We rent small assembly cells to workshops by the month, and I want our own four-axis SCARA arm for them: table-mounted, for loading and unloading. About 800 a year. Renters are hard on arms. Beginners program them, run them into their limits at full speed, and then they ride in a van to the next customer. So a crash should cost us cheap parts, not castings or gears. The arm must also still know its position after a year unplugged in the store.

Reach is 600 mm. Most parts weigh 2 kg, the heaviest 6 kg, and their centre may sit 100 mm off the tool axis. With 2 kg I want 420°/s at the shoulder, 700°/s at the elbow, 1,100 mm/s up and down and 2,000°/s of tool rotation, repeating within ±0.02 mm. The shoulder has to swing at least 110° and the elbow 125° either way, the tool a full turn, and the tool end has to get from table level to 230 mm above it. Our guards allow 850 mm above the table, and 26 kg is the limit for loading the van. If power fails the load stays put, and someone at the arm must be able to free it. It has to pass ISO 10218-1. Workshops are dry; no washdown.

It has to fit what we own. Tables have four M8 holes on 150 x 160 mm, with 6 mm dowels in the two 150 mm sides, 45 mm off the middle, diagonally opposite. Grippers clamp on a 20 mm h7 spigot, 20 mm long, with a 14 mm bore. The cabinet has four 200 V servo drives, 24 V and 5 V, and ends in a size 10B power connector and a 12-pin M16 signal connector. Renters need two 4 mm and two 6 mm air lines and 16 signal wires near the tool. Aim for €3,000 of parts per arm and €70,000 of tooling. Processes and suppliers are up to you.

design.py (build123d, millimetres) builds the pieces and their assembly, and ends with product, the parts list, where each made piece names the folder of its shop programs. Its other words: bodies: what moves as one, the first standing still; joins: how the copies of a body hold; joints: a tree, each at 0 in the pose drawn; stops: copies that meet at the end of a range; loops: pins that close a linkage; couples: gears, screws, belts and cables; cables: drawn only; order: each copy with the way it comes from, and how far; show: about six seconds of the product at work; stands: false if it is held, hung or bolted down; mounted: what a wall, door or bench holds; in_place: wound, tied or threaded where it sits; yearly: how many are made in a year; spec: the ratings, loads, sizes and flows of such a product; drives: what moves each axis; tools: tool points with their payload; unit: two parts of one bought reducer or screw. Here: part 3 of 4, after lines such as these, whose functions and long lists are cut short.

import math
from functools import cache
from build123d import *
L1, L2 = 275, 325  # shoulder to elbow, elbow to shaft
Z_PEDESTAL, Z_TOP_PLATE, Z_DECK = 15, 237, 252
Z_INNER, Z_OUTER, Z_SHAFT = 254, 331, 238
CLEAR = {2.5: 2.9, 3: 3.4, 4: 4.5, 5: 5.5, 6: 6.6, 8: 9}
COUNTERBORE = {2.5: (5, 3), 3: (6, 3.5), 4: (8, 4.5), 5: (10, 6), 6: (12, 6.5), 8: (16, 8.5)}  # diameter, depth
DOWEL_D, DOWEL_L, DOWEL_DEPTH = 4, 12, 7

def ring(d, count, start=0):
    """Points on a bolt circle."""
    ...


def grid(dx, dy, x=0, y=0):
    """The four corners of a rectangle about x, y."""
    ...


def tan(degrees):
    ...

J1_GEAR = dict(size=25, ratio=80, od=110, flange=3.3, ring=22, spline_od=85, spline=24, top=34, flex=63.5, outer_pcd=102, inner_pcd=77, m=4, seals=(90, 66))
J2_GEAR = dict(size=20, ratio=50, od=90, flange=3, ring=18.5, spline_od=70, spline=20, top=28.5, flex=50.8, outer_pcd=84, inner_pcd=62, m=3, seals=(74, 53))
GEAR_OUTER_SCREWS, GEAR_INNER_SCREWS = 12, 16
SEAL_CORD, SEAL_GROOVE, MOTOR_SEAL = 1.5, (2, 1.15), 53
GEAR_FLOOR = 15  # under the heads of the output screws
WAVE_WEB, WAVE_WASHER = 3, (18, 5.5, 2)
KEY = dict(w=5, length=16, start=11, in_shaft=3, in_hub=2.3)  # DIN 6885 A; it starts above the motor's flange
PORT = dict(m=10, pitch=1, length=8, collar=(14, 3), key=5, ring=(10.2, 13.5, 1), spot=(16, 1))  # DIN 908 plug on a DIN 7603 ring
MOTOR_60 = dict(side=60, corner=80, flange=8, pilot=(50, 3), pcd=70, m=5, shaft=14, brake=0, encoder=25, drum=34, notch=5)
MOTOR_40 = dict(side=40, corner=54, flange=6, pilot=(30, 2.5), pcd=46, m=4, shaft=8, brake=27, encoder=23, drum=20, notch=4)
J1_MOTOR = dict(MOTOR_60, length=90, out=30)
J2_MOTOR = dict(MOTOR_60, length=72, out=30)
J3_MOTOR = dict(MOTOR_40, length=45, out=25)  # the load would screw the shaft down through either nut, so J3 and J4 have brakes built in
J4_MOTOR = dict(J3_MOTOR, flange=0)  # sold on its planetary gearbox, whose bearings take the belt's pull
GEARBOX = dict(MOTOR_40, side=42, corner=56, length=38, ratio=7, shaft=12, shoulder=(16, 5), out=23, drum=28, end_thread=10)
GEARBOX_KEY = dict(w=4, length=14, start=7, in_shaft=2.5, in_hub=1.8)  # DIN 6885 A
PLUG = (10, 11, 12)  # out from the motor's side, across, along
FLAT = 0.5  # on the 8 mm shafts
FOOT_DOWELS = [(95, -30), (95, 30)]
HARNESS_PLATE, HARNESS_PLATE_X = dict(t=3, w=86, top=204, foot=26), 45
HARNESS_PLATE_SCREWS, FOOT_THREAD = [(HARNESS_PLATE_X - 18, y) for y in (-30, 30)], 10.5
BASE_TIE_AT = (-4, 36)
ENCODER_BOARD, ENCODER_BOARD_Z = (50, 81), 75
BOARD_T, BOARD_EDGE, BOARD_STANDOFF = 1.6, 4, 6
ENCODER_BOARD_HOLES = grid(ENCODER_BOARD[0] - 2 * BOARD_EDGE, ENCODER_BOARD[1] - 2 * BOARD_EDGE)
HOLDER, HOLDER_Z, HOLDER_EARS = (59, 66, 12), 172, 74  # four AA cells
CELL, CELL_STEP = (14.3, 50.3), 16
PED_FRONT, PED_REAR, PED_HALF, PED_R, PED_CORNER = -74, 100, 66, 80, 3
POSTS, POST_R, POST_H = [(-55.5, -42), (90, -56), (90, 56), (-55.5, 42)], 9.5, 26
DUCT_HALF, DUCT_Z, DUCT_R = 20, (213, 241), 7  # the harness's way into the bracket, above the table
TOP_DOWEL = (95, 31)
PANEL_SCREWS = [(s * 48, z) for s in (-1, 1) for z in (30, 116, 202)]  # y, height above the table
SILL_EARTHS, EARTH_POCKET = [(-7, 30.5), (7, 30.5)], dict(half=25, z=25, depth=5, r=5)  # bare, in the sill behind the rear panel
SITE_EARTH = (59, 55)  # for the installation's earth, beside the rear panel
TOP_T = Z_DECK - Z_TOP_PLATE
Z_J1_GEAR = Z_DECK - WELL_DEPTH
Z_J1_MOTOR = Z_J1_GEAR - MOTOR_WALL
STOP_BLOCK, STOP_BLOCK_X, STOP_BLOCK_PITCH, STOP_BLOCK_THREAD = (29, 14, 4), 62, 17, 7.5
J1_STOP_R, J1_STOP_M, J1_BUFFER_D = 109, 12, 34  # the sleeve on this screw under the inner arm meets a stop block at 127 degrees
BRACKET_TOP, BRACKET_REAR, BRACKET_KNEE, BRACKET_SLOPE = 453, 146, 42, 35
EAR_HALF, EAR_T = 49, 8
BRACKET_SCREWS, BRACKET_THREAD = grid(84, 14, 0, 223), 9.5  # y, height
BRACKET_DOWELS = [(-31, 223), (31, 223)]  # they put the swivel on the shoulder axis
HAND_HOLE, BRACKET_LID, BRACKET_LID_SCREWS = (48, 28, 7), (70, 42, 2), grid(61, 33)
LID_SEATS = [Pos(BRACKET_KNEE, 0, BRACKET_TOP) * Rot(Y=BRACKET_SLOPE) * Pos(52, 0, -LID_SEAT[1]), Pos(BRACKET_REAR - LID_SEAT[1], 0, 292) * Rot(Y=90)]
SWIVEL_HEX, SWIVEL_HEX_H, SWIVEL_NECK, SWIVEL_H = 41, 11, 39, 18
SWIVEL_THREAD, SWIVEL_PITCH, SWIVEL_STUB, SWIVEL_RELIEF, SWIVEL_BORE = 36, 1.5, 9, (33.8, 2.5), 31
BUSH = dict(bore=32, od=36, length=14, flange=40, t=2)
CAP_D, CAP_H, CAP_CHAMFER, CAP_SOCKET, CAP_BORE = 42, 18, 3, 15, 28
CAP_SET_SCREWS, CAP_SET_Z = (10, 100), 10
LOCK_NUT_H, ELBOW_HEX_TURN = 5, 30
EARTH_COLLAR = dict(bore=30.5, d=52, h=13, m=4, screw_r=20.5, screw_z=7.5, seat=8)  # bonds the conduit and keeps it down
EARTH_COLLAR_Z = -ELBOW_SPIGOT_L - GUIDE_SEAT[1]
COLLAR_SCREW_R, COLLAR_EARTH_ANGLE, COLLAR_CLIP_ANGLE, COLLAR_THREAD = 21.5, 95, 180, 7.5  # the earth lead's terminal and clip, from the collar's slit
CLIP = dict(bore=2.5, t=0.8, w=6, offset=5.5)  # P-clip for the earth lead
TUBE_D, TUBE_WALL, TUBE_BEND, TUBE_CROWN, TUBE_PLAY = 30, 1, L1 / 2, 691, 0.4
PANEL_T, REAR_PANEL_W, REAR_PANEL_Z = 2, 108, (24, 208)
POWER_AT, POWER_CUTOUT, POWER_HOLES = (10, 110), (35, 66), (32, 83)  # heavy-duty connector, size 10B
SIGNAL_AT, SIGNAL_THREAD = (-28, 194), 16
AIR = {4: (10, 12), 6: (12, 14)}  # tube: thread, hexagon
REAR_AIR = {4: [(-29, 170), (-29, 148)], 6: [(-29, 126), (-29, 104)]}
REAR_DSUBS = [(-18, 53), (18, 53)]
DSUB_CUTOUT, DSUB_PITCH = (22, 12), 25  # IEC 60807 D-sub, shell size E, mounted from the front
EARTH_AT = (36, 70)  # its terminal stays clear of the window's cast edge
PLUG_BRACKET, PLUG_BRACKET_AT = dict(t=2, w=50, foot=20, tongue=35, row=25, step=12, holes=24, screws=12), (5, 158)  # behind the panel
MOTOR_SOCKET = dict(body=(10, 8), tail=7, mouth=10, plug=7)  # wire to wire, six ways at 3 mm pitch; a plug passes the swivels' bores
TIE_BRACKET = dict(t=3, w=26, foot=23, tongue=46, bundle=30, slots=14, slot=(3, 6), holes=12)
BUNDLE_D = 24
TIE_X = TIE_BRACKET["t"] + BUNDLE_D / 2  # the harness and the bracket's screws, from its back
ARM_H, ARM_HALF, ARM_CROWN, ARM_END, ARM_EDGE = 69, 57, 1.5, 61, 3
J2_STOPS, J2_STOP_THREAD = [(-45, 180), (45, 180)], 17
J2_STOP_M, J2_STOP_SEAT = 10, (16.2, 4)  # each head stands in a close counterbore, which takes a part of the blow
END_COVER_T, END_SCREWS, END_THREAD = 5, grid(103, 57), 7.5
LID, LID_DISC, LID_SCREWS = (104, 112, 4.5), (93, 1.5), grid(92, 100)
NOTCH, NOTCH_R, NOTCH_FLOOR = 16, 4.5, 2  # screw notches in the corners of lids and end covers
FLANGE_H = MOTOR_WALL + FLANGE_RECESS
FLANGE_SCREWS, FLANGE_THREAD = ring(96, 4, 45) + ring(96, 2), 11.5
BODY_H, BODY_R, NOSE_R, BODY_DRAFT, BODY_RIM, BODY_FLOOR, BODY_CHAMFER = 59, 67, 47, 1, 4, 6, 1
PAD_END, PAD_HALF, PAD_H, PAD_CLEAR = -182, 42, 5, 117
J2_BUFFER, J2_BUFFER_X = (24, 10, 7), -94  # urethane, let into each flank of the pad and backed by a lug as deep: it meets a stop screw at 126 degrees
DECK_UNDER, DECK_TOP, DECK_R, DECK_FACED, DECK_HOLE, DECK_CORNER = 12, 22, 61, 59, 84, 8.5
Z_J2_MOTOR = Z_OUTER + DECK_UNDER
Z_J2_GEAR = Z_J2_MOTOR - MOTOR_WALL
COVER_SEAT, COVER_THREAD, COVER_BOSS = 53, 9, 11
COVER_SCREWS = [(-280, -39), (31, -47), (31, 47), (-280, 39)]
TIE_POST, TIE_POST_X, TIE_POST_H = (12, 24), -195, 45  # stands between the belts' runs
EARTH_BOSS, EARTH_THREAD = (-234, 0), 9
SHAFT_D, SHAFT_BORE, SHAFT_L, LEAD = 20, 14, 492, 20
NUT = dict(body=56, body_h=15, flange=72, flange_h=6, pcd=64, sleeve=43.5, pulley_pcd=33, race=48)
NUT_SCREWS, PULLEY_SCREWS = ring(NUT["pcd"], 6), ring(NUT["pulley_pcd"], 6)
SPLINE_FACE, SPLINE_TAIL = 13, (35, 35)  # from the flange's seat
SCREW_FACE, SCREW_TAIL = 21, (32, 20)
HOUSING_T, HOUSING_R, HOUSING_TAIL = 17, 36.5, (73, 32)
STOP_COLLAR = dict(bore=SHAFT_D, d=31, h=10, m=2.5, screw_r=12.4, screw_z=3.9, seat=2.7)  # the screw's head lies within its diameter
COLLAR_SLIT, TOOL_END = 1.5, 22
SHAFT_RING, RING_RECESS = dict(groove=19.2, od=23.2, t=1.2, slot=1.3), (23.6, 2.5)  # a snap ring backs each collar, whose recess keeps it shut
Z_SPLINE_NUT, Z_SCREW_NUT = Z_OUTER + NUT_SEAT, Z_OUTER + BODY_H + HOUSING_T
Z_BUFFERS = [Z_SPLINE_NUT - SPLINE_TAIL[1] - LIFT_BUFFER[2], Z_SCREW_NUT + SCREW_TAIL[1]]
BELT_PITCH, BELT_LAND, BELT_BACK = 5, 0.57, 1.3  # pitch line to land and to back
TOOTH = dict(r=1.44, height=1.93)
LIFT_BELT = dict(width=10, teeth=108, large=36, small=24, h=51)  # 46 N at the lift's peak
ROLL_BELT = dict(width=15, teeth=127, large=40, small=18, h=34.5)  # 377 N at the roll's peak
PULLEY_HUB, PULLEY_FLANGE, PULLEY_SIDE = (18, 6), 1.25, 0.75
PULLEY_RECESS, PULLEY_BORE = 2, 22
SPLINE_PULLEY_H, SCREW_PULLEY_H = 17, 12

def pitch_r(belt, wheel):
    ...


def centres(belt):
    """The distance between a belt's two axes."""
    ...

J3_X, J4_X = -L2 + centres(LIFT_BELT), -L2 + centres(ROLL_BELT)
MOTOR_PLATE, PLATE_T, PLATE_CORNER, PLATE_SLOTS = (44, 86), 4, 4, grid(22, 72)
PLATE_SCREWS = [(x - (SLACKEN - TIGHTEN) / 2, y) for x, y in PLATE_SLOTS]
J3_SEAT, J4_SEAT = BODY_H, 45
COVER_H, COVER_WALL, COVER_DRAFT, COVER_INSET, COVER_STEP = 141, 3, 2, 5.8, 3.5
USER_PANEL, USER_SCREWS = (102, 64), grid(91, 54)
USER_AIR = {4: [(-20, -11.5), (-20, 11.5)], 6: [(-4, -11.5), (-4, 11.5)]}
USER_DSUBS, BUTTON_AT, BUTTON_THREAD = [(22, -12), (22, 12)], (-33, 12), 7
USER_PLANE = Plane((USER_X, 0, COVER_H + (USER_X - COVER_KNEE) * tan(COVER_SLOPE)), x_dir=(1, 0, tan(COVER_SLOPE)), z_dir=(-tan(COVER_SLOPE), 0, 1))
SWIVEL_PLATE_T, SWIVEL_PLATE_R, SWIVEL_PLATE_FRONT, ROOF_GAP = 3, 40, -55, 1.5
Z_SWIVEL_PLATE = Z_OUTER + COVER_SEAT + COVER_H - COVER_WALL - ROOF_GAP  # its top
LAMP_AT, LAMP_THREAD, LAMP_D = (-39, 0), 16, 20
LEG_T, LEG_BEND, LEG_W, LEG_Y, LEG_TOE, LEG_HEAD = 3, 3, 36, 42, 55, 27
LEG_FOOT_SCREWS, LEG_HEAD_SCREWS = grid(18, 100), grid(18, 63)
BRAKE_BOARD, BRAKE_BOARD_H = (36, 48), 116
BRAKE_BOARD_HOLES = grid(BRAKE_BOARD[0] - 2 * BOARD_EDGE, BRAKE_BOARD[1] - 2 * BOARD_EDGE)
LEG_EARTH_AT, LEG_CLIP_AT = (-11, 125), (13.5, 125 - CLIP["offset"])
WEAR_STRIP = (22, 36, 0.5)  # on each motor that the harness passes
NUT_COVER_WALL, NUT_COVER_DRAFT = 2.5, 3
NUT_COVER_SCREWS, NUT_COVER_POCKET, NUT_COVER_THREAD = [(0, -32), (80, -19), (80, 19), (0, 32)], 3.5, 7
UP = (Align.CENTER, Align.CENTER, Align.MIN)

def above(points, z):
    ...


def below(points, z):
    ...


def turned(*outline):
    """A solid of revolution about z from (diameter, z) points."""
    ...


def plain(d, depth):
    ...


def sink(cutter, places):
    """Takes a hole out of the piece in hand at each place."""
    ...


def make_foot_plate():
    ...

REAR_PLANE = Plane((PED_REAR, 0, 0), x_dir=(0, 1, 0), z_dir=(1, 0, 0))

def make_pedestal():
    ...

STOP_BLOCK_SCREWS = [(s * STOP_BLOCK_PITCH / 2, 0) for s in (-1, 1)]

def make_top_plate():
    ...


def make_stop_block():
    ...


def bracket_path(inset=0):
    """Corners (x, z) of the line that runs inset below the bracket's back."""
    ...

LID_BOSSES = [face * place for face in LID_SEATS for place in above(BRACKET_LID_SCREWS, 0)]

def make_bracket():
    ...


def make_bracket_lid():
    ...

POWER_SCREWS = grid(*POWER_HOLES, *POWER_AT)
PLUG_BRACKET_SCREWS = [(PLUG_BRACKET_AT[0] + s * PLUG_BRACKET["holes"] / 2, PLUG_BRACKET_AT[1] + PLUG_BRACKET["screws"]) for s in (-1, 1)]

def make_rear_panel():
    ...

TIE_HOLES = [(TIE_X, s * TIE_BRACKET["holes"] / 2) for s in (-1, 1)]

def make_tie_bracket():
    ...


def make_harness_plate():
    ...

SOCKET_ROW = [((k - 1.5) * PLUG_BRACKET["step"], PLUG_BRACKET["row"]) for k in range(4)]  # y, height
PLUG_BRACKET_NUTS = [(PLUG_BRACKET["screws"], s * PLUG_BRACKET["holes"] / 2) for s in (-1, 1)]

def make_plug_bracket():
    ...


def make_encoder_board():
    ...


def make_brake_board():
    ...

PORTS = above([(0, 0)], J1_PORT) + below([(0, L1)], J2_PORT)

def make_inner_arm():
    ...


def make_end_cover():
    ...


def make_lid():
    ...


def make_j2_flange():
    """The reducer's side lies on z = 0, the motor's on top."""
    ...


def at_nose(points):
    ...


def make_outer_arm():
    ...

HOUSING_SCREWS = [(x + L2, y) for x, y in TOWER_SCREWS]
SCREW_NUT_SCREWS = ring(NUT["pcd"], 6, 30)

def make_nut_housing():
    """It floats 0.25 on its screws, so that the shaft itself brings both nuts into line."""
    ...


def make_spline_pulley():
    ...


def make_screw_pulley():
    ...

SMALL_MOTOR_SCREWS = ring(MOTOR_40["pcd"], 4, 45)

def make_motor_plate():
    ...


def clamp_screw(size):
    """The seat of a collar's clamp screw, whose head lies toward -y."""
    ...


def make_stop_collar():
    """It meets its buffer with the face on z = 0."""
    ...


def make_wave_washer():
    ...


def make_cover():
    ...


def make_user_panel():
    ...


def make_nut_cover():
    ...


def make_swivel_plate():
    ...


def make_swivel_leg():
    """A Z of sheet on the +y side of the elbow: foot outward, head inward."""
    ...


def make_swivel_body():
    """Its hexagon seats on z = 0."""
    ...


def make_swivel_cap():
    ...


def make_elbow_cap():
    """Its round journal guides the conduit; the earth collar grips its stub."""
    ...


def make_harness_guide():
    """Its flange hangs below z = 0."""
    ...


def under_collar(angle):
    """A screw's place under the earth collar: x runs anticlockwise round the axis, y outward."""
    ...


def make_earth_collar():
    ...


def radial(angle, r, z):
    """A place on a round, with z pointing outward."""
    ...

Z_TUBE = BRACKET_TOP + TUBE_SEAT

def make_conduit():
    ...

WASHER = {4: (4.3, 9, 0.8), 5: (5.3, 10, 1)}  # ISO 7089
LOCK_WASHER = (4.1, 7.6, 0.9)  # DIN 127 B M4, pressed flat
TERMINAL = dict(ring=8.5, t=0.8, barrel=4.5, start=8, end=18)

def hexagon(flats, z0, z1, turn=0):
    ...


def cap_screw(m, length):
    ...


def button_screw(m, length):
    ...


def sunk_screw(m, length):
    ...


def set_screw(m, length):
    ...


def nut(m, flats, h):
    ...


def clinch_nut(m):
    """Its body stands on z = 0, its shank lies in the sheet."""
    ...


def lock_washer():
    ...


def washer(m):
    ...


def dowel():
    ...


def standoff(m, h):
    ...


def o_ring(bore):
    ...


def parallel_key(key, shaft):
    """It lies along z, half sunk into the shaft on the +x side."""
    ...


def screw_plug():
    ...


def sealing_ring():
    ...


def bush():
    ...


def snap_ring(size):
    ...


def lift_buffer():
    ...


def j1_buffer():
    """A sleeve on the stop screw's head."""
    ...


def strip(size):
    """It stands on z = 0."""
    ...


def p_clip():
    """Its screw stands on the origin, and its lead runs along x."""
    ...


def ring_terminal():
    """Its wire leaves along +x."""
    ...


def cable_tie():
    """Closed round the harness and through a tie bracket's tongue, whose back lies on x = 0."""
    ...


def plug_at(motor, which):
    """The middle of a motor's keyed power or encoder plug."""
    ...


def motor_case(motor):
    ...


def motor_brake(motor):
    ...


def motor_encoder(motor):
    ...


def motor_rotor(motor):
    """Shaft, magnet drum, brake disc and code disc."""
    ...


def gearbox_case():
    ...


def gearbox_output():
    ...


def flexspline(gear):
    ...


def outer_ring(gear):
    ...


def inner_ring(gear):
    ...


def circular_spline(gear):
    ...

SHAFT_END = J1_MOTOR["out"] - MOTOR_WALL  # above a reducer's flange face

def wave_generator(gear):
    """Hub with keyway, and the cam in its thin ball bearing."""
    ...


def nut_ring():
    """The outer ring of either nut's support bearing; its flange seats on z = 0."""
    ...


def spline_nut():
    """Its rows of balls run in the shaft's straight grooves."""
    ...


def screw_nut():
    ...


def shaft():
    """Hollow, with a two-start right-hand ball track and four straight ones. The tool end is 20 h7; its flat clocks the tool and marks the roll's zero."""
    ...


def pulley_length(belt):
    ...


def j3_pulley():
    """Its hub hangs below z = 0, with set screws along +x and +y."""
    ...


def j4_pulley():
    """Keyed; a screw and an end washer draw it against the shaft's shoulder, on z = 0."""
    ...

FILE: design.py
def toothed_belt(belt):
    """Round its large wheel at the origin and its small one on +x; its middle lies on z = 0."""
    big, small, c = pitch_r(belt, "large"), pitch_r(belt, "small"), centres(belt)
    wrap = math.acos((big - small) / c)  # where the runs leave the wheels, from +x
    arc, run, half = big * (math.pi - wrap), c * math.sin(wrap), BELT_PITCH * belt["teeth"] / 2

    def point(s, out):
        """s along the pitch line from behind the large wheel, and out from it."""
        side, s = math.copysign(1, s), abs(s)
        if s < arc:
            x, r, a, on = 0, big, math.pi - s / big, 0
        elif s < arc + run:
            x, r, a, on = 0, big, wrap, s - arc
        else:
            x, r, a, on = c, small, (half - s) / small, 0
        return x + (r + out) * math.cos(a) + on * math.sin(a), side * ((r + out) * math.sin(a) - on * math.cos(a))

    def outline(out):
        ends = [point(s, out) for s in (-arc, arc, arc + run, -arc - run)]
        with BuildSketch() as sketch:
            with BuildLine():
                ThreePointArc(ends[0], point(0, out), ends[1])
                Line(ends[1], ends[2])
                ThreePointArc(ends[2], point(half, out), ends[3])
                Line(ends[3], ends[0])
            make_face()
        return sketch.sketch

    with BuildPart() as loop:
        with BuildSketch():
            add(outline(BELT_BACK))
            with Locations(*[point((k * BELT_PITCH + half) % (2 * half) - half, TOOTH["r"] - TOOTH["height"] - BELT_LAND) for k in range(belt["teeth"])]):
                teeth = Circle(TOOTH["r"], mode=Mode.PRIVATE)
            add(outline(-BELT_LAND) - teeth, mode=Mode.SUBTRACT)
        extrude(amount=belt["width"] / 2, both=True)
    return loop.part


# ======== Panel fittings: the panel's outer face lies on z = 0

PANEL_NUT_H = 3
POWER_SOCKET = dict(flange=(43, 93, 4), hood=(43, 73, 27), insert=(34, 57), inward=16)
SIGNAL_SOCKET = dict(d=20, out=33, inward=10, hexagon=19)
AIR_OUT, AIR_IN = 9, 14
DSUB = dict(flange=(31, 12.5, 1), shell=(16.5, 8, 6), body=(19.3, 10.7, 12), post=5)
USER_PLUG = dict(body=(13, 5), sunk=6, out=5)  # ten ways in two rows
PLUG_KEY = (3, 1)  # a rib that lets a plug in one way only
BUTTON = dict(bezel=9, cap=6.5, out=9, inward=14, hexagon=10)
LAMP_IN, LAMP_COLLAR = 22, 7


def power_socket():
    """Heavy-duty connector, size 10B, with a keyed insert of 18 contacts."""
    hood, insert = POWER_SOCKET["hood"], POWER_SOCKET["insert"]
    with BuildPart() as socket:
        for (w, h, t), r in ((POWER_SOCKET["flange"], 4), (hood, 5)):
            with BuildSketch():
                RectangleRounded(w, h, r)
            extrude(amount=t)
        with BuildSketch():
            RectangleRounded(*insert, 2)
        extrude(amount=-POWER_SOCKET["inward"])
        with BuildSketch(Plane.XY.offset(hood[2])):
            RectangleRounded(hood[0] - 6, hood[1] - 6, 2)
            with BuildSketch(mode=Mode.SUBTRACT):
                RectangleRounded(insert[0] - 6, insert[1] - 6, 2)
            with GridLocations(8, 8, 3, 6):
                Circle(1.2)
        extrude(amount=-12, mode=Mode.SUBTRACT)
        sink(plain(CLEAR[4], POWER_SOCKET["flange"][2]), above(grid(*POWER_HOLES), POWER_SOCKET["flange"][2]))
    return socket.part


def signal_socket():
    d, out, inward = SIGNAL_SOCKET["d"], SIGNAL_SOCKET["out"], SIGNAL_SOCKET["inward"]
    return turned((0, -inward), (SIGNAL_THREAD, -inward), (SIGNAL_THREAD, 0), (d, 0), (d, out - 12), (d - 2, out - 12), (d - 2, out - 9), (d, out - 9), (d, out - 1), (d - 2, out), (d - 5, out), (d - 5, out - 8), (0, out - 8))


@cache
def air_union(tube):
    """Bulkhead push-in union with a release collar at each end."""
    thread, flats = AIR[tube]
    with BuildPart() as union:
        add(hexagon(flats, 0, 4))
        add(turned((0, -AIR_IN), (thread - 1, -AIR_IN), (thread - 1, 2 - AIR_IN), (thread, 2 - AIR_IN), (thread, AIR_OUT - 3), (tube + 2, AIR_OUT - 3), (tube + 2, AIR_OUT - 1.5), (thread, AIR_OUT - 1.5), (thread, AIR_OUT), (0, AIR_OUT)))
        Cylinder(tube / 2, 3 * AIR_IN, mode=Mode.SUBTRACT)
    return union.part


@cache
def dsub():
    """D-sub socket, shell size E, nine ways, with a keyed header in its back."""
    w, h, out = DSUB["shell"]
    with BuildPart() as socket:
        for (a, b, t), way in ((DSUB["flange"], 1), (DSUB["body"], -1)):
            with BuildSketch():
                RectangleRounded(a, b, 2)
            extrude(amount=way * t)
        with BuildSketch() as shell:
            Trapezoid(w, h, 80)
            fillet(shell.vertices(), 2)
        extrude(amount=out)
        sink(plain(1, 4), above([(2.77 * (k - (n - 1) / 2), y) for n, y in ((5, -1.42), (4, 1.42)) for k in range(n)], out))
        sink(plain(3.1, DSUB["flange"][2]), above([(s * DSUB_PITCH / 2, 0) for s in (-1, 1)], DSUB["flange"][2]))
        add(below([(0, 0)], -DSUB["body"][2])[0] * user_plug(), mode=Mode.SUBTRACT)
    return socket.part


def keyed_plug(size, sunk, out):
    """Its socket's mouth lies on z = 0."""
    with BuildPart() as plug:
        with BuildSketch(Plane.XY.offset(-sunk)):
            RectangleRounded(*size, 0.5)
            with Locations((1, size[1] / 2)):
                Rectangle(PLUG_KEY[0], 2 * PLUG_KEY[1])
        extrude(amount=sunk + out)
    return plug.part


@cache
def user_plug():
    return keyed_plug(USER_PLUG["body"], USER_PLUG["sunk"], USER_PLUG["out"])


@cache
def motor_plug():
    (w, h), wall = MOTOR_SOCKET["body"], 0.6
    return keyed_plug((w - 2 * wall, h - 2 * (wall + PLUG_KEY[1])), MOTOR_SOCKET["plug"], MOTOR_SOCKET["plug"])


@cache
def motor_socket():
    """Its flange lies on the plug bracket, on z = 0; two ears snap in under the sheet."""
    (w, h), t, tail, barb = MOTOR_SOCKET["body"], PLUG_BRACKET["t"] + 0.05, MOTOR_SOCKET["tail"], 0.65
    with BuildPart() as socket:
        with BuildSketch(Plane.XY.offset(-t - tail)):
            RectangleRounded(w, h, 0.5)
        extrude(amount=t + tail + MOTOR_SOCKET["mouth"])
        Box(w + 4, h - 2, 1.5, align=UP)
        with BuildSketch(Plane.XZ):
            Polygon((-w / 2, -t - 4), (w / 2, -t - 4), (w / 2 + barb, -t), (-w / 2 - barb, -t), align=None)
        extrude(amount=h / 4, both=True)
        add(Pos(Z=MOTOR_SOCKET["mouth"]) * motor_plug(), mode=Mode.SUBTRACT)
    return socket.part


def button():
    b = BUTTON
    return turned((0, -b["inward"]), (BUTTON_THREAD, -b["inward"]), (BUTTON_THREAD, 0), (b["bezel"], 0), (b["bezel"], 4), (b["cap"], 4), (b["cap"], b["out"] - 0.5), (b["cap"] - 1, b["out"]), (0, b["out"]))


def lamp():
    with BuildPart() as body:
        add(turned((0, -LAMP_IN), (LAMP_THREAD, -LAMP_IN), (LAMP_THREAD, 0), (LAMP_D, 0), (LAMP_D, LAMP_COLLAR), (0, LAMP_COLLAR)))
        with Locations((0, 0, LAMP_COLLAR)):
            Sphere(LAMP_D / 2, arc_size1=0, align=UP)
    return body.part


HOLDER_FLOOR, HOLDER_EAR, CELL_BARB, CELL_BAY, CELL_SPRING = 1.5, (7.5, 2), 0.35, 14.7, 4
SPRING_SEAT = (10, 1.2)
CELL_PLACES = [Pos((CELL_SPRING - CELL[1]) / 2, (k - 1.5) * CELL_STEP, HOLDER_FLOOR + CELL[0] / 2) * Rot(Y=90) for k in range(4)]


def battery_holder():
    """Each cell clips in between two lips and has its own pair of contacts."""
    with BuildPart() as holder:
        Box(*HOLDER, align=UP)
        with BuildSketch():
            SlotCenterToCenter(HOLDER_EARS, HOLDER_EAR[0], rotation=90)
        extrude(amount=HOLDER_EAR[1])
        with Locations(*[place * Pos((CELL[0] - CELL_BAY) / 2, 0, -CELL_SPRING) for place in CELL_PLACES]):
            Cylinder(CELL_BAY / 2, CELL[1] + CELL_SPRING, align=UP, mode=Mode.SUBTRACT)
            Box(CELL[0], CELL[0] - 2 * CELL_BARB, CELL[1] + CELL_SPRING, align=(Align.MAX, Align.CENTER, Align.MIN), mode=Mode.SUBTRACT)
        sink(plain(*SPRING_SEAT), [place * Pos(Z=-CELL_SPRING) for place in CELL_PLACES])
        sink(plain(CLEAR[3], HOLDER_EAR[1]), above([(0, s * HOLDER_EARS / 2) for s in (-1, 1)], HOLDER_EAR[1]))
    return holder.part


@cache
def holder_spring():
    """A conical coil, 9 long when free."""
    d, low = SPRING_SEAT[0], -CELL_SPRING - SPRING_SEAT[1]
    return turned((d - 1, low), (d, low), (d, -CELL_SPRING), (6, 0), (5, 0), (d - 1, -CELL_SPRING))


@cache
def cell():
    d, length = CELL
    return turned((0, 0), (d - 0.8, 0), (d, 0.5), (d, length - 1.7), (d - 0.8, length - 1.2), (5.1, length - 1.2), (5.1, length), (0, length))


# ======== Where the copies stand

def on(frame, places):
    return [frame * place for place in places]


def standing(origin, x_dir, z_dir):
    return Plane(origin, x_dir=x_dir, z_dir=z_dir).location


REAR = REAR_PLANE.location
REAR_FACE = REAR * Pos(Z=PANEL_T)
ARM, OUTER, NOSE = Pos(Z=Z_INNER), Pos(0, L1, Z_OUTER), Pos(-L2, L1, 0)
J1_UNIT, J1_DRIVE = Pos(Z=Z_J1_GEAR), Pos(Z=Z_J1_MOTOR)
J2_UNIT, J2_DRIVE = Pos(0, L1, Z_J2_GEAR) * Rot(Y=180), Pos(0, L1, Z_J2_MOTOR) * Rot(Y=180)
MOUNTS = [OUTER * Pos(J3_X, 0, J3_SEAT), OUTER * Pos(J4_X, 0, J4_SEAT)]
J3_DRIVE, J4_GEAR = (mount * Pos(Z=PLATE_T) * Rot(Z=-90) * Rot(X=180) for mount in MOUNTS)  # the plugs face -y
J4_DRIVE = J4_GEAR * Pos(Z=-GEARBOX["length"])
J3_ROTOR = J3_DRIVE * Rot(Z=-90)
J4_OUTPUT = J4_GEAR * Rot(Z=180 / ROLL_BELT["small"] - 90)
J3_PULLEY, J4_PULLEY = OUTER * Pos(J3_X, 0, LIFT_BELT["h"] - pulley_length(LIFT_BELT) / 2), J4_OUTPUT * Pos(Z=GEARBOX["shoulder"][1])
HOUSING, SPLINE_NUT, SCREW_NUT = (NOSE * Pos(Z=z) for z in (Z_OUTER + BODY_H, Z_SPLINE_NUT, Z_SCREW_NUT))
SPLINE_PULLEY = SPLINE_NUT * Pos(Z=SPLINE_FACE - PULLEY_RECESS)
SCREW_PULLEY = SCREW_NUT * Pos(Z=PULLEY_RECESS - SCREW_FACE) * Rot(X=180)
COVER = OUTER * Pos(Z=COVER_SEAT)

USER_TOP = COVER * USER_PLANE.location
USER_FACE = USER_TOP * Pos(Z=-COVER_WALL)
DECK, SWIVEL_PLATE = OUTER * Pos(Z=DECK_TOP), Pos(0, L1, Z_SWIVEL_PLATE)
LEG_FACES = [DECK * standing((0, s * (LEG_Y - LEG_T), 0), (s, 0, 0), (0, -s, 0)) for s in (1, -1)]  # inner faces: y is the height
SWIVELS = [Pos(Z=BRACKET_TOP), SWIVEL_PLATE]
SWIVEL_BODIES = [SWIVELS[0], SWIVELS[1] * Rot(Z=ELBOW_HEX_TURN)]
CAPS = [swivel * Pos(Z=SWIVEL_H + BUSH["t"]) for swivel in SWIVELS]
ELBOW_COLLAR = CAPS[1] * Pos(Z=EARTH_COLLAR_Z) * Rot(Z=90)
GUIDES = [SWIVELS[0] * Pos(Z=-SWIVEL_STUB), ELBOW_COLLAR]
HARNESS_PLATE_PLACE = Pos(HARNESS_PLATE_X, 0, Z_PEDESTAL) * Rot(Z=180)
ENCODER_BOARD_PLACE = standing((HARNESS_PLATE_X + BOARD_STANDOFF, 0, ENCODER_BOARD_Z), (0, 0, -1), (1, 0, 0))
BRAKE_BOARD_PLACE = LEG_FACES[1] * Pos(0, BRAKE_BOARD_H, BOARD_STANDOFF)
HOLDER_PLACE = standing((HARNESS_PLATE_X, 0, HOLDER_Z), (0, 0, -1), (1, 0, 0))
STOP_BLOCKS = [standing((STOP_BLOCK_X, s * PED_HALF, Z_TOP_PLATE + TOP_T / 2), (1, 0, 0), (0, s, 0)) for s in (-1, 1)]
END_COVERS = [standing((0, y, Z_INNER + ARM_H / 2), (1, 0, 0), (0, s, 0)) for y, s in ((-ARM_END, -1), (L1 + ARM_END, 1))]
LIDS = [ARM * Pos(Z=ARM_H), ARM * Pos(Y=L1) * Rot(X=180)]
COLLARS = [NOSE * Pos(Z=Z_SHAFT + TOOL_END + STOP_COLLAR["h"]) * Rot(Z=110) * Rot(X=180), NOSE * Pos(Z=Z_SHAFT + SHAFT_L - STOP_COLLAR["h"]) * Rot(Z=180)]
TIE_BRACKET_PLACE = OUTER * Pos(TIE_POST_X - TIE_X, 0, TIE_POST_H)
PLUG_BRACKET_PLACE = standing((PED_REAR, *PLUG_BRACKET_AT), (0, 0, 1), (-1, 0, 0))
MOTOR_SOCKETS = [PLUG_BRACKET_PLACE * standing((PLUG_BRACKET["t"], y, z), (0, 0, 1), (1, 0, 0)) for y, z in SOCKET_ROW]
# Earth points: the rear panel, a swivel leg, the outer arm's boss, the conduit's collar, and two on the pedestal
EARTHS = [REAR * Pos(*EARTH_AT) * Rot(Y=180) * Rot(Z=90), LEG_FACES[0] * Pos(*LEG_EARTH_AT), OUTER * Pos(*EARTH_BOSS, BODY_H) * Rot(Z=-90),
          ELBOW_COLLAR * under_collar(COLLAR_EARTH_ANGLE) * Rot(Z=-10), *[REAR * Pos(y, z, -EARTH_POCKET["depth"]) * Rot(Z=90 - math.copysign(60, y)) for y, z in SILL_EARTHS]]
CLIPS = [LEG_FACES[0] * Pos(*LEG_CLIP_AT), ELBOW_COLLAR * under_collar(COLLAR_CLIP_ANGLE)]
DSUBS = on(REAR_FACE, above(REAR_DSUBS, 0)) + on(USER_FACE, above(USER_DSUBS, 0))
DSUB_POSTS = [(s * DSUB_PITCH / 2, 0) for s in (-1, 1)]
UNIONS = {tube: on(REAR_FACE, above(REAR_AIR[tube], 0)) + on(USER_FACE, above(USER_AIR[tube], 0)) for tube in AIR}
POWER, SIGNAL = REAR_FACE * Pos(*POWER_AT), REAR_FACE * Pos(*SIGNAL_AT)
LAMP, RELEASE = SWIVEL_PLATE * Pos(*LAMP_AT), USER_FACE * Pos(*BUTTON_AT)
BEHIND = Pos(Z=-PANEL_T - PANEL_NUT_H)  # a panel nut, from its fitting
SET_SCREW_L = 5

AT = {
    "Dowel": above(FOOT_DOWELS, Z_PEDESTAL - DOWEL_DEPTH) + above([TOP_DOWEL], Z_TOP_PLATE - DOWEL_DEPTH) + on(REAR, above(BRACKET_DOWELS, -DOWEL_DEPTH)),
    "Foot screw": below(POSTS, COUNTERBORE[8][1]),
    "Top plate screw": above(POSTS, Z_DECK - COUNTERBORE[6][1]),
    "Stop block screw": [block * p for block in STOP_BLOCKS for p in above(STOP_BLOCK_SCREWS, STOP_BLOCK[2])],
    "Bracket screw": on(REAR, above(BRACKET_SCREWS, EAR_T)),
    "Rear panel screw": on(REAR_FACE, above(PANEL_SCREWS, 0)),
    "Power socket screw": on(REAR_FACE, above(POWER_SCREWS, POWER_SOCKET["flange"][2])),
    "Bracket lid screw": [boss * Pos(Z=BRACKET_LID[2]) for boss in LID_BOSSES],
    "Harness plate screw": above(HARNESS_PLATE_SCREWS, Z_PEDESTAL + HARNESS_PLATE["t"]),
    "Plug bracket screw": on(REAR_FACE, above(PLUG_BRACKET_SCREWS, 0)),
    "Motor plug": [socket * Pos(Z=MOTOR_SOCKET["mouth"]) for socket in MOTOR_SOCKETS],
    "User plug": [socket * below([(0, 0)], -DSUB["body"][2])[0] for socket in DSUBS],
    "Tie post screw": on(TIE_BRACKET_PLACE, above(TIE_HOLES, TIE_BRACKET["t"])),
    "Cable tie": [Pos(HARNESS_PLATE_X - HARNESS_PLATE["t"], *BASE_TIE_AT), TIE_BRACKET_PLACE * Pos(Z=TIE_BRACKET["bundle"])],
    "Earth washer": [earth * Pos(Z=TERMINAL["t"]) for earth in EARTHS] + [REAR * Pos(*SITE_EARTH)],
    **{name: [earth * Pos(Z=TERMINAL["t"] + LOCK_WASHER[2]) for earth in earths]
       for name, earths in (("Base earth screw", EARTHS[:1]), ("Arm earth screw", EARTHS[1:3]), ("Conduit earth screw", EARTHS[3:4]), ("Pedestal earth screw", EARTHS[4:]))},
    "Site earth screw": [REAR * Pos(*SITE_EARTH, LOCK_WASHER[2])],
    "Clip screw": [clip * Pos(Z=2 * CLIP["t"]) for clip in CLIPS],
    "Wear strip": [drive * standing((-MOTOR_40["side"] / 2, 0, 2 + WEAR_STRIP[1] / 2 - J3_MOTOR["length"]), (0, 1, 0), (-1, 0, 0)) for drive in (J3_DRIVE, J4_DRIVE)],
    "Earth nut": [earth * below([(0, 0)], -t)[0] for earth, t in zip(EARTHS, (PANEL_T, LEG_T))],
    "Power socket nut": on(REAR, below(POWER_SCREWS, 0)),
    "Plug bracket nut": on(PLUG_BRACKET_PLACE, above(PLUG_BRACKET_NUTS, PLUG_BRACKET["t"])),
    "User panel nut": on(USER_FACE, below(USER_SCREWS, -PANEL_T)),
    "Board standoff": on(ENCODER_BOARD_PLACE, above(ENCODER_BOARD_HOLES, -BOARD_STANDOFF)) + on(BRAKE_BOARD_PLACE, above(BRAKE_BOARD_HOLES, -BOARD_STANDOFF)),
    "Board screw": on(ENCODER_BOARD_PLACE, above(ENCODER_BOARD_HOLES, BOARD_T)) + on(BRAKE_BOARD_PLACE, above(BRAKE_BOARD_HOLES, BOARD_T)),
    "Holder screw": on(HOLDER_PLACE, above([(0, s * HOLDER_EARS / 2) for s in (-1, 1)], HOLDER_EAR[1])),
    "Cell": on(HOLDER_PLACE, CELL_PLACES),
    "Large motor screw": [drive * p for drive in (J1_DRIVE, J2_DRIVE) for p in below(ring(MOTOR_60["pcd"], 4, 45), -MOTOR_60["flange"])],
    "Small motor screw": [drive * p for drive in (J3_DRIVE, J4_GEAR) for p in below(SMALL_MOTOR_SCREWS, -MOTOR_40["flange"])],
    "Wave washer": [unit * Pos(Z=SHAFT_END + WAVE_WEB) for unit in (J1_UNIT, J2_UNIT)] + [J4_PULLEY * Pos(Z=pulley_length(ROLL_BELT))],
    "J4 pulley screw": [J4_PULLEY * Pos(Z=pulley_length(ROLL_BELT) + WAVE_WASHER[2])],
    "Port ring": on(ARM, PORTS),
    "Port plug": [ARM * port * Pos(Z=PORT["ring"][2]) for port in PORTS],
    "Wave generator screw": [unit * Pos(Z=SHAFT_END + WAVE_WEB + WAVE_WASHER[2]) for unit in (J1_UNIT, J2_UNIT)],
    "J1 ring screw": on(J1_UNIT, above(ring(J1_GEAR["outer_pcd"], GEAR_OUTER_SCREWS), J1_GEAR["ring"])),
    "J1 output screw": on(J1_UNIT, above(ring(J1_GEAR["inner_pcd"], GEAR_INNER_SCREWS), J1_GEAR["top"] + GEAR_FLOOR)),
    "J2 ring screw": on(J2_UNIT, above(ring(J2_GEAR["outer_pcd"], GEAR_OUTER_SCREWS), J2_GEAR["ring"])),
    "J2 output screw": on(J2_UNIT, above(ring(J2_GEAR["inner_pcd"], GEAR_INNER_SCREWS), J2_GEAR["top"] + GEAR_FLOOR)),
    "J2 flange screw": on(DECK, above(FLANGE_SCREWS, 0)),
    "End cover screw": [cover * p for cover in END_COVERS for p in above(END_SCREWS, NOTCH_FLOOR)],
    "Lid screw": [lid * p for lid in LIDS for p in above(LID_SCREWS, NOTCH_FLOOR)],
    "J1 stop screw": on(ARM, below([(0, J1_STOP_R)], 0)),
    "J2 stop screw": on(ARM, above(J2_STOPS, ARM_H - J2_STOP_SEAT[1])),
    "J2 stop buffer": on(OUTER, below([(J2_BUFFER_X, s * (PAD_HALF - J2_BUFFER[1] / 2)) for s in (-1, 1)], 0)),
    "Nut flange screw": on(SPLINE_NUT, above(NUT_SCREWS, NUT["flange_h"])) + on(SCREW_NUT, above(SCREW_NUT_SCREWS, NUT["flange_h"])),
    "Spline pulley screw": on(SPLINE_PULLEY, above(PULLEY_SCREWS, SPLINE_PULLEY_H - COUNTERBORE[4][1])),
    "Screw pulley screw": on(SCREW_PULLEY, above(PULLEY_SCREWS, SCREW_PULLEY_H - COUNTERBORE[4][1])),
    "Housing screw": on(HOUSING, above(HOUSING_SCREWS, HOUSING_T - COUNTERBORE[5][1])),
    "Slot washer": [mount * p for mount in MOUNTS for p in above(PLATE_SCREWS, PLATE_T)],
    "Motor plate screw": [mount * p for mount in MOUNTS for p in above(PLATE_SCREWS, PLATE_T + WASHER[5][2])],
    "Pulley set screw": [J3_PULLEY * radial(a, J3_MOTOR["shaft"] / 2 - flat + SET_SCREW_L, -PULLEY_HUB[1] / 2) for a, flat in ((0, FLAT), (90, 0))],
    "Collar screw": [collar * clamp_screw(STOP_COLLAR) for collar in COLLARS],
    "Shaft ring": [collar * Pos(Z=STOP_COLLAR["h"] - RING_RECESS[1] + SHAFT_RING["t"]) for collar in COLLARS],
    "Lift buffer": [NOSE * Pos(Z=z) for z in Z_BUFFERS],
    "Earth collar screw": [ELBOW_COLLAR * clamp_screw(EARTH_COLLAR)],
    "Leg washer": on(DECK, above(LEG_FOOT_SCREWS, LEG_T)),
    "Leg screw": on(DECK, above(LEG_FOOT_SCREWS, LEG_T + WASHER[4][2])),
    "Swivel plate screw": on(SWIVEL_PLATE, above(LEG_HEAD_SCREWS, 0)),
    "Cover screw": on(COVER, above(COVER_SCREWS, COVER_WALL)),
    "User panel screw": on(USER_TOP, above(USER_SCREWS, 0)),
    "Nut cover screw": on(OUTER, below(at_nose(NUT_COVER_SCREWS), -NUT_COVER_WALL)),
    "Conduit set screw": [cap * radial(a, CAP_D / 2, CAP_SET_Z) for cap in CAPS for a in CAP_SET_SCREWS],
    "D-sub post": [socket * p for socket in DSUBS for p in above(DSUB_POSTS, DSUB["flange"][2])],
    "D-sub nut": [socket * p * Rot(Z=30) for socket in DSUBS for p in below(DSUB_POSTS, -PANEL_T)],
}

if __name__ == "__main__":
    stop_block, bracket_lid, end_cover, lid, wave_washer = make_stop_block(), make_bracket_lid(), make_end_cover(), make_lid(), make_wave_washer()
    stop_collar, swivel_leg, swivel_body, motor_plate, guide = make_stop_collar(), make_swivel_leg(), make_swivel_body(), make_motor_plate(), make_harness_guide()
    assembly = Compound(children=[
        Pos() * make_foot_plate(),  # Foot plate-1
        Pos(Z=Z_PEDESTAL) * make_pedestal(),  # Pedestal-1
        Pos(Z=Z_TOP_PLATE) * make_top_plate(),  # Top plate-1
        *[place * stop_block for place in STOP_BLOCKS],  # Stop block
        Pos() * make_bracket(),  # Bracket-1
        *[place * bracket_lid for place in LID_SEATS],  # Bracket lid
        REAR * make_rear_panel(),  # Rear panel-1
        PLUG_BRACKET_PLACE * make_plug_bracket(),  # Plug bracket-1
        HARNESS_PLATE_PLACE * make_harness_plate(),  # Harness plate-1
        TIE_BRACKET_PLACE * make_tie_bracket(),  # Tie bracket-1
        ENCODER_BOARD_PLACE * make_encoder_board(),  # Encoder board-1
        BRAKE_BOARD_PLACE * make_brake_board(),  # Brake board-1
        ARM * make_inner_arm(),  # Inner arm-1
        *[place * end_cover for place in END_COVERS],  # End cover
        *[place * lid for place in LIDS],  # Lid
        *[place * wave_washer for place in AT["Wave washer"]],  # Wave washer
        Pos(0, L1, Z_J2_MOTOR - FLANGE_H) * make_j2_flange(),  # J2 flange-1
        OUTER * make_outer_arm(),  # Outer arm-1
        HOUSING * make_nut_housing(),  # Nut housing-1
        SPLINE_PULLEY * make_spline_pulley(),  # Spline pulley-1
        SCREW_PULLEY * make_screw_pulley(),  # Screw pulley-1
        *[place * motor_plate for place in MOUNTS],  # Motor plate
        *[place * stop_collar for place in COLLARS],  # Stop collar
        COVER * make_cover(),  # Cover-1
        USER_FACE * Pos(Z=-PANEL_T) * make_user_panel(),  # User panel-1
        NOSE * Pos(Z=Z_OUTER) * make_nut_cover(),  # Nut cover-1
        SWIVEL_PLATE * Pos(Z=-SWIVEL_PLATE_T) * make_swivel_plate(),  # Swivel plate-1
        *[DECK * Rot(Z=turn) * swivel_leg for turn in (0, 180)],  # Swivel leg
        *[place * swivel_body for place in SWIVEL_BODIES],  # Swivel body
        CAPS[0] * make_swivel_cap(),  # Swivel cap-1
        CAPS[1] * make_elbow_cap(),  # Elbow cap-1
        ELBOW_COLLAR * make_earth_collar(),  # Earth collar-1
        *[place * guide for place in GUIDES],  # Harness guide
        Pos(Z=Z_TUBE) * make_conduit(),  # Conduit-1

        J1_DRIVE * motor_case(J1_MOTOR),  # J1 motor-1
        J1_DRIVE * motor_encoder(J1_MOTOR),  # J1 encoder-1
        J1_DRIVE * motor_rotor(J1_MOTOR),  # J1 rotor-1
        J1_UNIT * flexspline(J1_GEAR),  # J1 flexspline-1
        J1_UNIT * outer_ring(J1_GEAR),  # J1 outer ring-1
        J1_UNIT * inner_ring(J1_GEAR),  # J1 inner ring-1
        J1_UNIT * circular_spline(J1_GEAR),  # J1 circular spline-1
        J1_UNIT * wave_generator(J1_GEAR),  # J1 wave generator-1
        J1_UNIT * Pos(Z=SEAL_GROOVE[1] / 2) * o_ring(J1_GEAR["seals"][0]),  # J1 flange seal-1
        J1_UNIT * Pos(Z=J1_GEAR["top"] - SEAL_GROOVE[1] / 2) * o_ring(J1_GEAR["seals"][1]),  # J1 output seal-1
        J2_DRIVE * motor_case(J2_MOTOR),  # J2 motor-1
        J2_DRIVE * motor_encoder(J2_MOTOR),  # J2 encoder-1
        J2_DRIVE * motor_rotor(J2_MOTOR),  # J2 rotor-1
        J2_UNIT * flexspline(J2_GEAR),  # J2 flexspline-1
        J2_UNIT * outer_ring(J2_GEAR),  # J2 outer ring-1
        J2_UNIT * inner_ring(J2_GEAR),  # J2 inner ring-1
        J2_UNIT * circular_spline(J2_GEAR),  # J2 circular spline-1
        J2_UNIT * wave_generator(J2_GEAR),  # J2 wave generator-1
        J2_UNIT * Pos(Z=SEAL_GROOVE[1] / 2) * o_ring(J2_GEAR["seals"][0]),  # J2 flange seal-1
        J2_UNIT * Pos(Z=J2_GEAR["top"] - SEAL_GROOVE[1] / 2) * o_ring(J2_GEAR["seals"][1]),  # J2 output seal-1
        *[place * parallel_key(KEY, MOTOR_60["shaft"]) for place in (J1_DRIVE, J2_DRIVE)],  # Key
        *[place * Pos(Z=SEAL_GROOVE[1] / 2) * o_ring(MOTOR_SEAL) for place in (J1_DRIVE, J2_DRIVE)],  # Motor seal
        *[place * sealing_ring() for place in AT["Port ring"]],  # Port ring
        *[place * screw_plug() for place in AT["Port plug"]],  # Port plug
        J3_DRIVE * motor_case(J3_MOTOR),  # J3 motor-1
        J3_DRIVE * motor_brake(J3_MOTOR),  # J3 brake-1
        J3_DRIVE * motor_encoder(J3_MOTOR),  # J3 encoder-1
        J3_ROTOR * motor_rotor(J3_MOTOR),  # J3 rotor-1
        J4_DRIVE * motor_case(J4_MOTOR),  # J4 motor-1
        J4_DRIVE * motor_brake(J4_MOTOR),  # J4 brake-1
        J4_DRIVE * motor_encoder(J4_MOTOR),  # J4 encoder-1
        J4_DRIVE * motor_rotor(J4_MOTOR),  # J4 rotor-1
        J4_GEAR * gearbox_case(),  # J4 gearbox-1
        J4_OUTPUT * gearbox_output(),  # J4 output-1
        J4_OUTPUT * parallel_key(GEARBOX_KEY, GEARBOX["shaft"]),  # J4 key-1
        J3_PULLEY * j3_pulley(),  # J3 motor pulley-1
        J4_PULLEY * j4_pulley(),  # J4 motor pulley-1
        OUTER * Pos(-L2, 0, LIFT_BELT["h"]) * toothed_belt(LIFT_BELT),  # Lift belt-1
        OUTER * Pos(-L2, 0, ROLL_BELT["h"]) * toothed_belt(ROLL_BELT),  # Roll belt-1
        SPLINE_NUT * nut_ring(),  # Spline nut ring-1
        SPLINE_NUT * spline_nut(),  # Spline nut-1
        SCREW_NUT * Rot(Z=30) * nut_ring(),  # Screw nut ring-1
        SCREW_NUT * screw_nut(),  # Screw nut-1
        NOSE * Pos(Z=Z_SHAFT) * shaft(),  # Shaft-1
        *[place * snap_ring(SHAFT_RING) for place in AT["Shaft ring"]],  # Shaft ring
        *[place * lift_buffer() for place in AT["Lift buffer"]],  # Lift buffer

        *[place * Pos(Z=SWIVEL_H) * bush() for place in SWIVELS],  # Swivel bush
        SWIVEL_PLATE * Pos(Z=-SWIVEL_PLATE_T - LOCK_NUT_H) * nut(SWIVEL_THREAD, SWIVEL_HEX, LOCK_NUT_H),  # Swivel lock nut-1
        POWER * power_socket(),  # Power socket-1
        SIGNAL * signal_socket(),  # Signal socket-1
        LAMP * lamp(),  # Lamp-1
        *[place * nut(SIGNAL_THREAD, SIGNAL_SOCKET["hexagon"], PANEL_NUT_H) for place in (SIGNAL * BEHIND, LAMP * Pos(Z=-SWIVEL_PLATE_T - PANEL_NUT_H))],  # Panel nut M16
        RELEASE * button(),  # Brake button-1
        RELEASE * BEHIND * nut(BUTTON_THREAD, BUTTON["hexagon"], PANEL_NUT_H),  # Panel nut M7-1
        *[place * air_union(4) for place in UNIONS[4]],  # Air union 4
        *[place * BEHIND * nut(*AIR[4], PANEL_NUT_H) for place in UNIONS[4]],  # Panel nut M10
        *[place * air_union(6) for place in UNIONS[6]],  # Air union 6
        *[place * BEHIND * nut(*AIR[6], PANEL_NUT_H) for place in UNIONS[6]],  # Panel nut M12
        *[place * dsub() for place in DSUBS],  # D-sub socket
        *[place * user_plug() for place in AT["User plug"]],  # User plug
        *[place * motor_socket() for place in MOTOR_SOCKETS],  # Motor socket
        *[place * motor_plug() for place in AT["Motor plug"]],  # Motor plug
        *[place * standoff(3, DSUB["post"]) for place in AT["D-sub post"]],  # D-sub post
        *[place * nut(3, 5.5, 2.4) for place in AT["D-sub nut"]],  # D-sub nut
        *[place * ring_terminal() for place in EARTHS],  # Earth terminal
        *[place * cable_tie() for place in AT["Cable tie"]],  # Cable tie
        *[place * p_clip() for place in CLIPS],  # Earth lead clip
        *[place * strip(WEAR_STRIP) for place in AT["Wear strip"]],  # Wear strip
        HOLDER_PLACE * battery_holder(),  # Battery holder-1
        *[place * holder_spring() for place in AT["Cell"]],  # Holder spring
        *[place * cell() for place in AT["Cell"]],  # Cell
        *[place * standoff(3, BOARD_STANDOFF) for place in AT["Board standoff"]],  # Board standoff
        *[place * j1_buffer() for place in AT["J1 stop screw"]],  # J1 stop buffer
        *[place * strip(J2_BUFFER) for place in AT["J2 stop buffer"]],  # J2 stop buffer
        *[place * dowel() for place in AT["Dowel"]],  # Dowel
        *[place * washer(5) for place in AT["Slot washer"]],  # Slot washer
        *[place * washer(4) for place in AT["Leg washer"]],  # Leg washer
        *[place * lock_washer() for place in AT["Earth washer"]],  # Earth washer
        *[place * clinch_nut(4) for place in AT["Earth nut"]],  # Earth nut
        *[place * clinch_nut(4) for place in AT["Power socket nut"]],  # Power socket nut
        *[place * clinch_nut(4) for place in AT["Plug bracket nut"]],  # Plug bracket nut
        *[place * clinch_nut(3) for place in AT["User panel nut"]],  # User panel nut

        *[place * cap_screw(8, 20) for place in AT["Foot screw"]],  # Foot screw
        *[place * cap_screw(6, 20) for place in AT["Top plate screw"]],  # Top plate screw
        *[place * sunk_screw(4, 10) for place in AT["Stop block screw"]],  # Stop block screw
        *[place * cap_screw(5, 16) for place in AT["Bracket screw"]],  # Bracket screw
        *[place * button_screw(4, 8) for place in AT["Rear panel screw"]],  # Rear panel screw
        *[place * cap_screw(4, 8) for place in AT["Power socket screw"]],  # Power socket screw
        *[place * button_screw(4, 8) for place in AT["Plug bracket screw"]],  # Plug bracket screw
        *[place * button_screw(3, 8) for place in AT["Bracket lid screw"]],  # Bracket lid screw
        *[place * cap_screw(5, 12) for place in AT["Harness plate screw"]],  # Harness plate screw
        *[place * button_screw(4, 8) for place in AT["Pedestal earth screw"]],  # Pedestal earth screw
        *[place * button_screw(4, 6) for place in AT["Site earth screw"]],  # Site earth screw
        *[place * button_screw(3, 6) for place in AT["Clip screw"]],  # Clip screw
        *[place * button_screw(4, 6) for place in AT["Base earth screw"]],  # Base earth screw
        *[place * button_screw(4, 8) for place in AT["Arm earth screw"]],  # Arm earth screw
        *[place * button_screw(4, 8) for place in AT["Conduit earth screw"]],  # Conduit earth screw
        *[place * cap_screw(5, 12) for place in AT["Tie post screw"]],  # Tie post screw
        *[place * button_screw(3, 6) for place in AT["Board screw"]],  # Board screw
        *[place * button_screw(3, 6) for place in AT["Holder screw"]],  # Holder screw
        *[place * cap_screw(5, 16) for place in AT["Large motor screw"]],  # Large motor screw
        *[place * cap_screw(4, 10) for place in AT["Small motor screw"]],  # Small motor screw
        *[place * cap_screw(5, 16) for place in AT["Wave generator screw"]],  # Wave generator screw
        *[place * cap_screw(4, 30) for place in AT["J1 ring screw"]],  # J1 ring screw
        *[place * cap_screw(4, 35) for place in AT["J1 output screw"]],  # J1 output screw
        *[place * cap_screw(3, 25) for place in AT["J2 ring screw"]],  # J2 ring screw
        *[place * cap_screw(3, 30) for place in AT["J2 output screw"]],  # J2 output screw
        *[place * cap_screw(5, 20) for place in AT["J2 flange screw"]],  # J2 flange screw
        *[place * cap_screw(3, 8) for place in AT["End cover screw"]],  # End cover screw
        *[place * cap_screw(3, 8) for place in AT["Lid screw"]],  # Lid screw
        *[place * cap_screw(J1_STOP_M, 20) for place in AT["J1 stop screw"]],  # J1 stop screw
        *[place * cap_screw(J2_STOP_M, 16) for place in AT["J2 stop screw"]],  # J2 stop screw
        *[place * cap_screw(4, 16) for place in AT["Nut flange screw"]],  # Nut flange screw
        *[place * cap_screw(4, 16) for place in AT["Spline pulley screw"]],  # Spline pulley screw
        *[place * cap_screw(4, 12) for place in AT["Screw pulley screw"]],  # Screw pulley screw
        *[place * cap_screw(5, 20) for place in AT["Housing screw"]],  # Housing screw
        *[place * cap_screw(5, 14) for place in AT["Motor plate screw"]],  # Motor plate screw
        *[place * cap_screw(5, 10) for place in AT["J4 pulley screw"]],  # J4 pulley screw
        *[place * set_screw(3, SET_SCREW_L) for place in AT["Pulley set screw"]],  # Pulley set screw
        *[place * cap_screw(EARTH_COLLAR["m"], 16) for place in AT["Earth collar screw"]],  # Earth collar screw
        *[place * cap_screw(STOP_COLLAR["m"], 8) for place in AT["Collar screw"]],  # Collar screw
        *[place * cap_screw(4, 12) for place in AT["Leg screw"]],  # Leg screw
        *[place * sunk_screw(3, 6) for place in AT["Swivel plate screw"]],  # Swivel plate screw
        *[place * button_screw(4, 10) for place in AT["Cover screw"]],  # Cover screw
        *[place * sunk_screw(3, 8) for place in AT["User panel screw"]],  # User panel screw
        *[place * cap_screw(3, 8) for place in AT["Nut cover screw"]],  # Nut cover screw
        *[place * set_screw(4, (CAP_D - TUBE_D) // 2) for place in AT["Conduit set screw"]],  # Conduit set screw
    ])

# ======== The harness

CABLE_BEND = 3.1  # radius, in diameters
ROUND_BUNDLE = ring(17.2, 10, 18)
# The bundle is tied only low in the pedestal and past both motors in the outer arm, so that 1.44 m of it share the twist of both joints.
# Corners of its middle with their radii, from each swivel to its tie
BUNDLE_BEND, BRACKET_RUN, NOSE_RUN = 24, 20, (429, 8)  # below the bracket's back; height under the swivel and slope from there
BASE_LANE, BASE_TIE_X, DUCT_MIDDLE = (74, 45), HARNESS_PLATE_X + BUNDLE_D / 2, sum(DUCT_Z) / 2
BACK_BEND, KNEE = bracket_path(BRACKET_RUN)[1:3]
NOSE_X = (KNEE[1] + KNEE[0] * tan(BRACKET_SLOPE) - NOSE_RUN[0]) / (tan(BRACKET_SLOPE) - tan(NOSE_RUN[1]))
BASE_RUN = [(0, 0, Z_TUBE, 0), (0, 0, NOSE_RUN[0], 26), (NOSE_X, 0, NOSE_RUN[0] - NOSE_X * tan(NOSE_RUN[1]), 60), (BACK_BEND[0], 0, BACK_BEND[1], 55),
            (BACK_BEND[0], 0, DUCT_MIDDLE, BUNDLE_BEND), (BASE_LANE[0], 0, DUCT_MIDDLE, BUNDLE_BEND), (*BASE_LANE, 200, BUNDLE_BEND), (*BASE_LANE, BASE_TIE_AT[1], BUNDLE_BEND),
            (BASE_TIE_X, BASE_TIE_AT[0] + 9, BASE_TIE_AT[1], BUNDLE_BEND), (BASE_TIE_X, *BASE_TIE_AT, 0)]
LANE, TIE_H = 33.5, TIE_POST_H + TIE_BRACKET["bundle"]
ARM_RUN = [(0, 0, Z_SWIVEL_PLATE - Z_OUTER, 0), (0, 0, 125, 32), (-52, LANE, 122, 40), (TIE_POST_X, LANE, TIE_H, BUNDLE_BEND), (TIE_POST_X, 0, TIE_H, 0)]
# The conduit's earth lead is wound round the bundle like a clock spring: over the elbow's range its radius stays between 19.5 and 26
COIL_R, COIL_TURNS, COIL_STEP, COIL_EXIT = 20.5, 3, 45, 34

# Connectors of the two boards, in their planes
ENCODER_PLUGS = {"controller": (-20, -16), "battery": (-20, 7.5), "fresh battery": (-20, 21.5), "J1": (-11, 25.8), "J2": (-11, 8.6), "J3": (-11, -8.6), "J4": (-11, -25.8)}
BRAKE_PLUGS = {"supply": (0, -19), "lift brake": (12.9, -11), "roll brake": (4.3, -11), "button": (-4.3, -11), "lamp": (-12.9, -11)}  # all below the coil


def spot(frame, x=0, y=0, z=0):
    return tuple(round(v, 2) for v in (frame * Pos(x, y, z)).position)


def lead(d, finish, *runs):
    """A cable along runs of corners, each run on one body. A corner's fourth number is its radius."""
    corners = [(body, Vector(*p[:3]), p[3] if len(p) > 3 else CABLE_BEND * d) for body, points in runs for p in points]
    ways = [(b[1] - a[1]).normalized() for a, b in zip(corners, corners[1:])]
    through = [(corners[0][0], corners[0][1], ways[0])]
    for (body, p, r), before, after in zip(corners[1:-1], ways, ways[1:]):
        half = math.radians(before.get_angle(after)) / 2
        back = r * math.tan(half)
        if (p - before * back - through[-1][1]).length > 0.5:
            through.append((body, p - before * back, before))
        if half > 0.5:
            through.append((body, p + (after - before).normalized() * (r / math.cos(half) - r), (after + before).normalized()))
        if back > 0.5:
            through.append((body, p + after * back, after))
    through.append((corners[-1][0], corners[-1][1], ways[-1]))
    return {"d": d, "finish": finish, "through": [[body, [round(v, 2) for v in p], [round(v, 3) for v in way]] for body, p, way in through]}


def in_arm(*corners):
    return [(x, L1 + y, Z_OUTER + h, *radius) for x, y, h, *radius in corners]


def free_run(run, beside, turn):
    """The corners of a lead that lies beside the middle of a run, up to where it turns out of the bundle, so far past the tie."""
    path, corners = [Vector(p[:3]) for p in run], []
    for before, p, after, (*_, radius) in zip(path, path[1:], path[2:], run[1:]):
        a, b = (p - before).normalized(), (after - p).normalized()
        mitre = beside - a * (beside.dot(b) / (1 + a.dot(b)))
        corners.append((*(p + mitre), radius - beside.dot((b - a * a.dot(b)).normalized())))
        beside = mitre - b * mitre.dot(b)
    return [*corners, tuple(path[-1] + beside + b * turn)]


def harness(d, finish, place, start, turns, end):
    """A cable from the pedestal to the outer arm. place: where it lies in the bundle; start, end: its corners outside the bundle;
    turns: how far past the pedestal's tie and the arm's it leaves the bundle."""
    u, v = place
    arch = [(u, v, TUBE_CROWN - v, TUBE_BEND - v), (u, L1 - v, TUBE_CROWN - v, TUBE_BEND - v), (u, L1 - v, Z_SWIVEL_PLATE)]
    return lead(d, finish, ("base", [*start, *free_run(BASE_RUN, Vector(u, v), turns[0])[::-1]]), ("conduit", arch),
                ("outer arm", [*in_arm(*free_run(ARM_RUN, Vector(u, -v), turns[1])), *end]))


def from_power(y, z, run):
    """Out of the back of the power socket; y and z from its middle."""
    return out_of(POWER, (y, z), -POWER_SOCKET["inward"], -POWER_SOCKET["inward"] - run)


def out_of(frame, point, z0, z1):
    return [spot(frame, *point, z0), spot(frame, *point, z1)]


def from_board(plug, height):
    return out_of(ENCODER_BOARD_PLACE, ENCODER_PLUGS[plug], BOARD_T, height)


def from_brake_board(plug, height):
    return out_of(BRAKE_BOARD_PLACE, BRAKE_PLUGS[plug], BOARD_T, height)


def from_holder(y, run):
    return [spot(HOLDER_PLACE, HOLDER[0] / 2 + far, y, HOLDER[2] / 2) for far in (0, run)]


def up_to(drive, motor, which, h):
    """From that height in the outer arm up into a standing motor's plug."""
    x, y, z = spot(drive, *plug_at(motor, which))
    return [(x, y, Z_OUTER + h), (x, y, z - PLUG[2] / 2)]


def into_j2(which, lane):
    """From a lane on the -y side into one of the J2 motor's plugs."""
    x, y, z = spot(J2_DRIVE, *plug_at(J2_MOTOR, which))
    return [(x, L1 - lane, z), (x, y - PLUG[1] / 2, z)]


def across_to(drive, motor, which, run):
    """Straight at a motor's side, into its plug."""
    x, y, z = plug_at(motor, which)
    return [spot(drive, x + PLUG[0] / 2 + run, y, z), spot(drive, x + PLUG[0] / 2, y, z)]


def behind(frame, depth, run):
    return out_of(frame, (0, 0), -depth, -depth - run)


def into_brake(drive, motor, run):
    return [spot(drive, motor["side"] / 2 + far, plug_at(motor, "power")[1], -motor["length"] - motor["brake"] / 2) for far in (run, 0)]


def up_to_user(frame, depth, run):
    return behind(frame, depth, run)[::-1]


def earth_wire(k, run):
    return [spot(EARTHS[k], TERMINAL["end"] + far, 0, TERMINAL["barrel"] / 2) for far in (run, 0)]
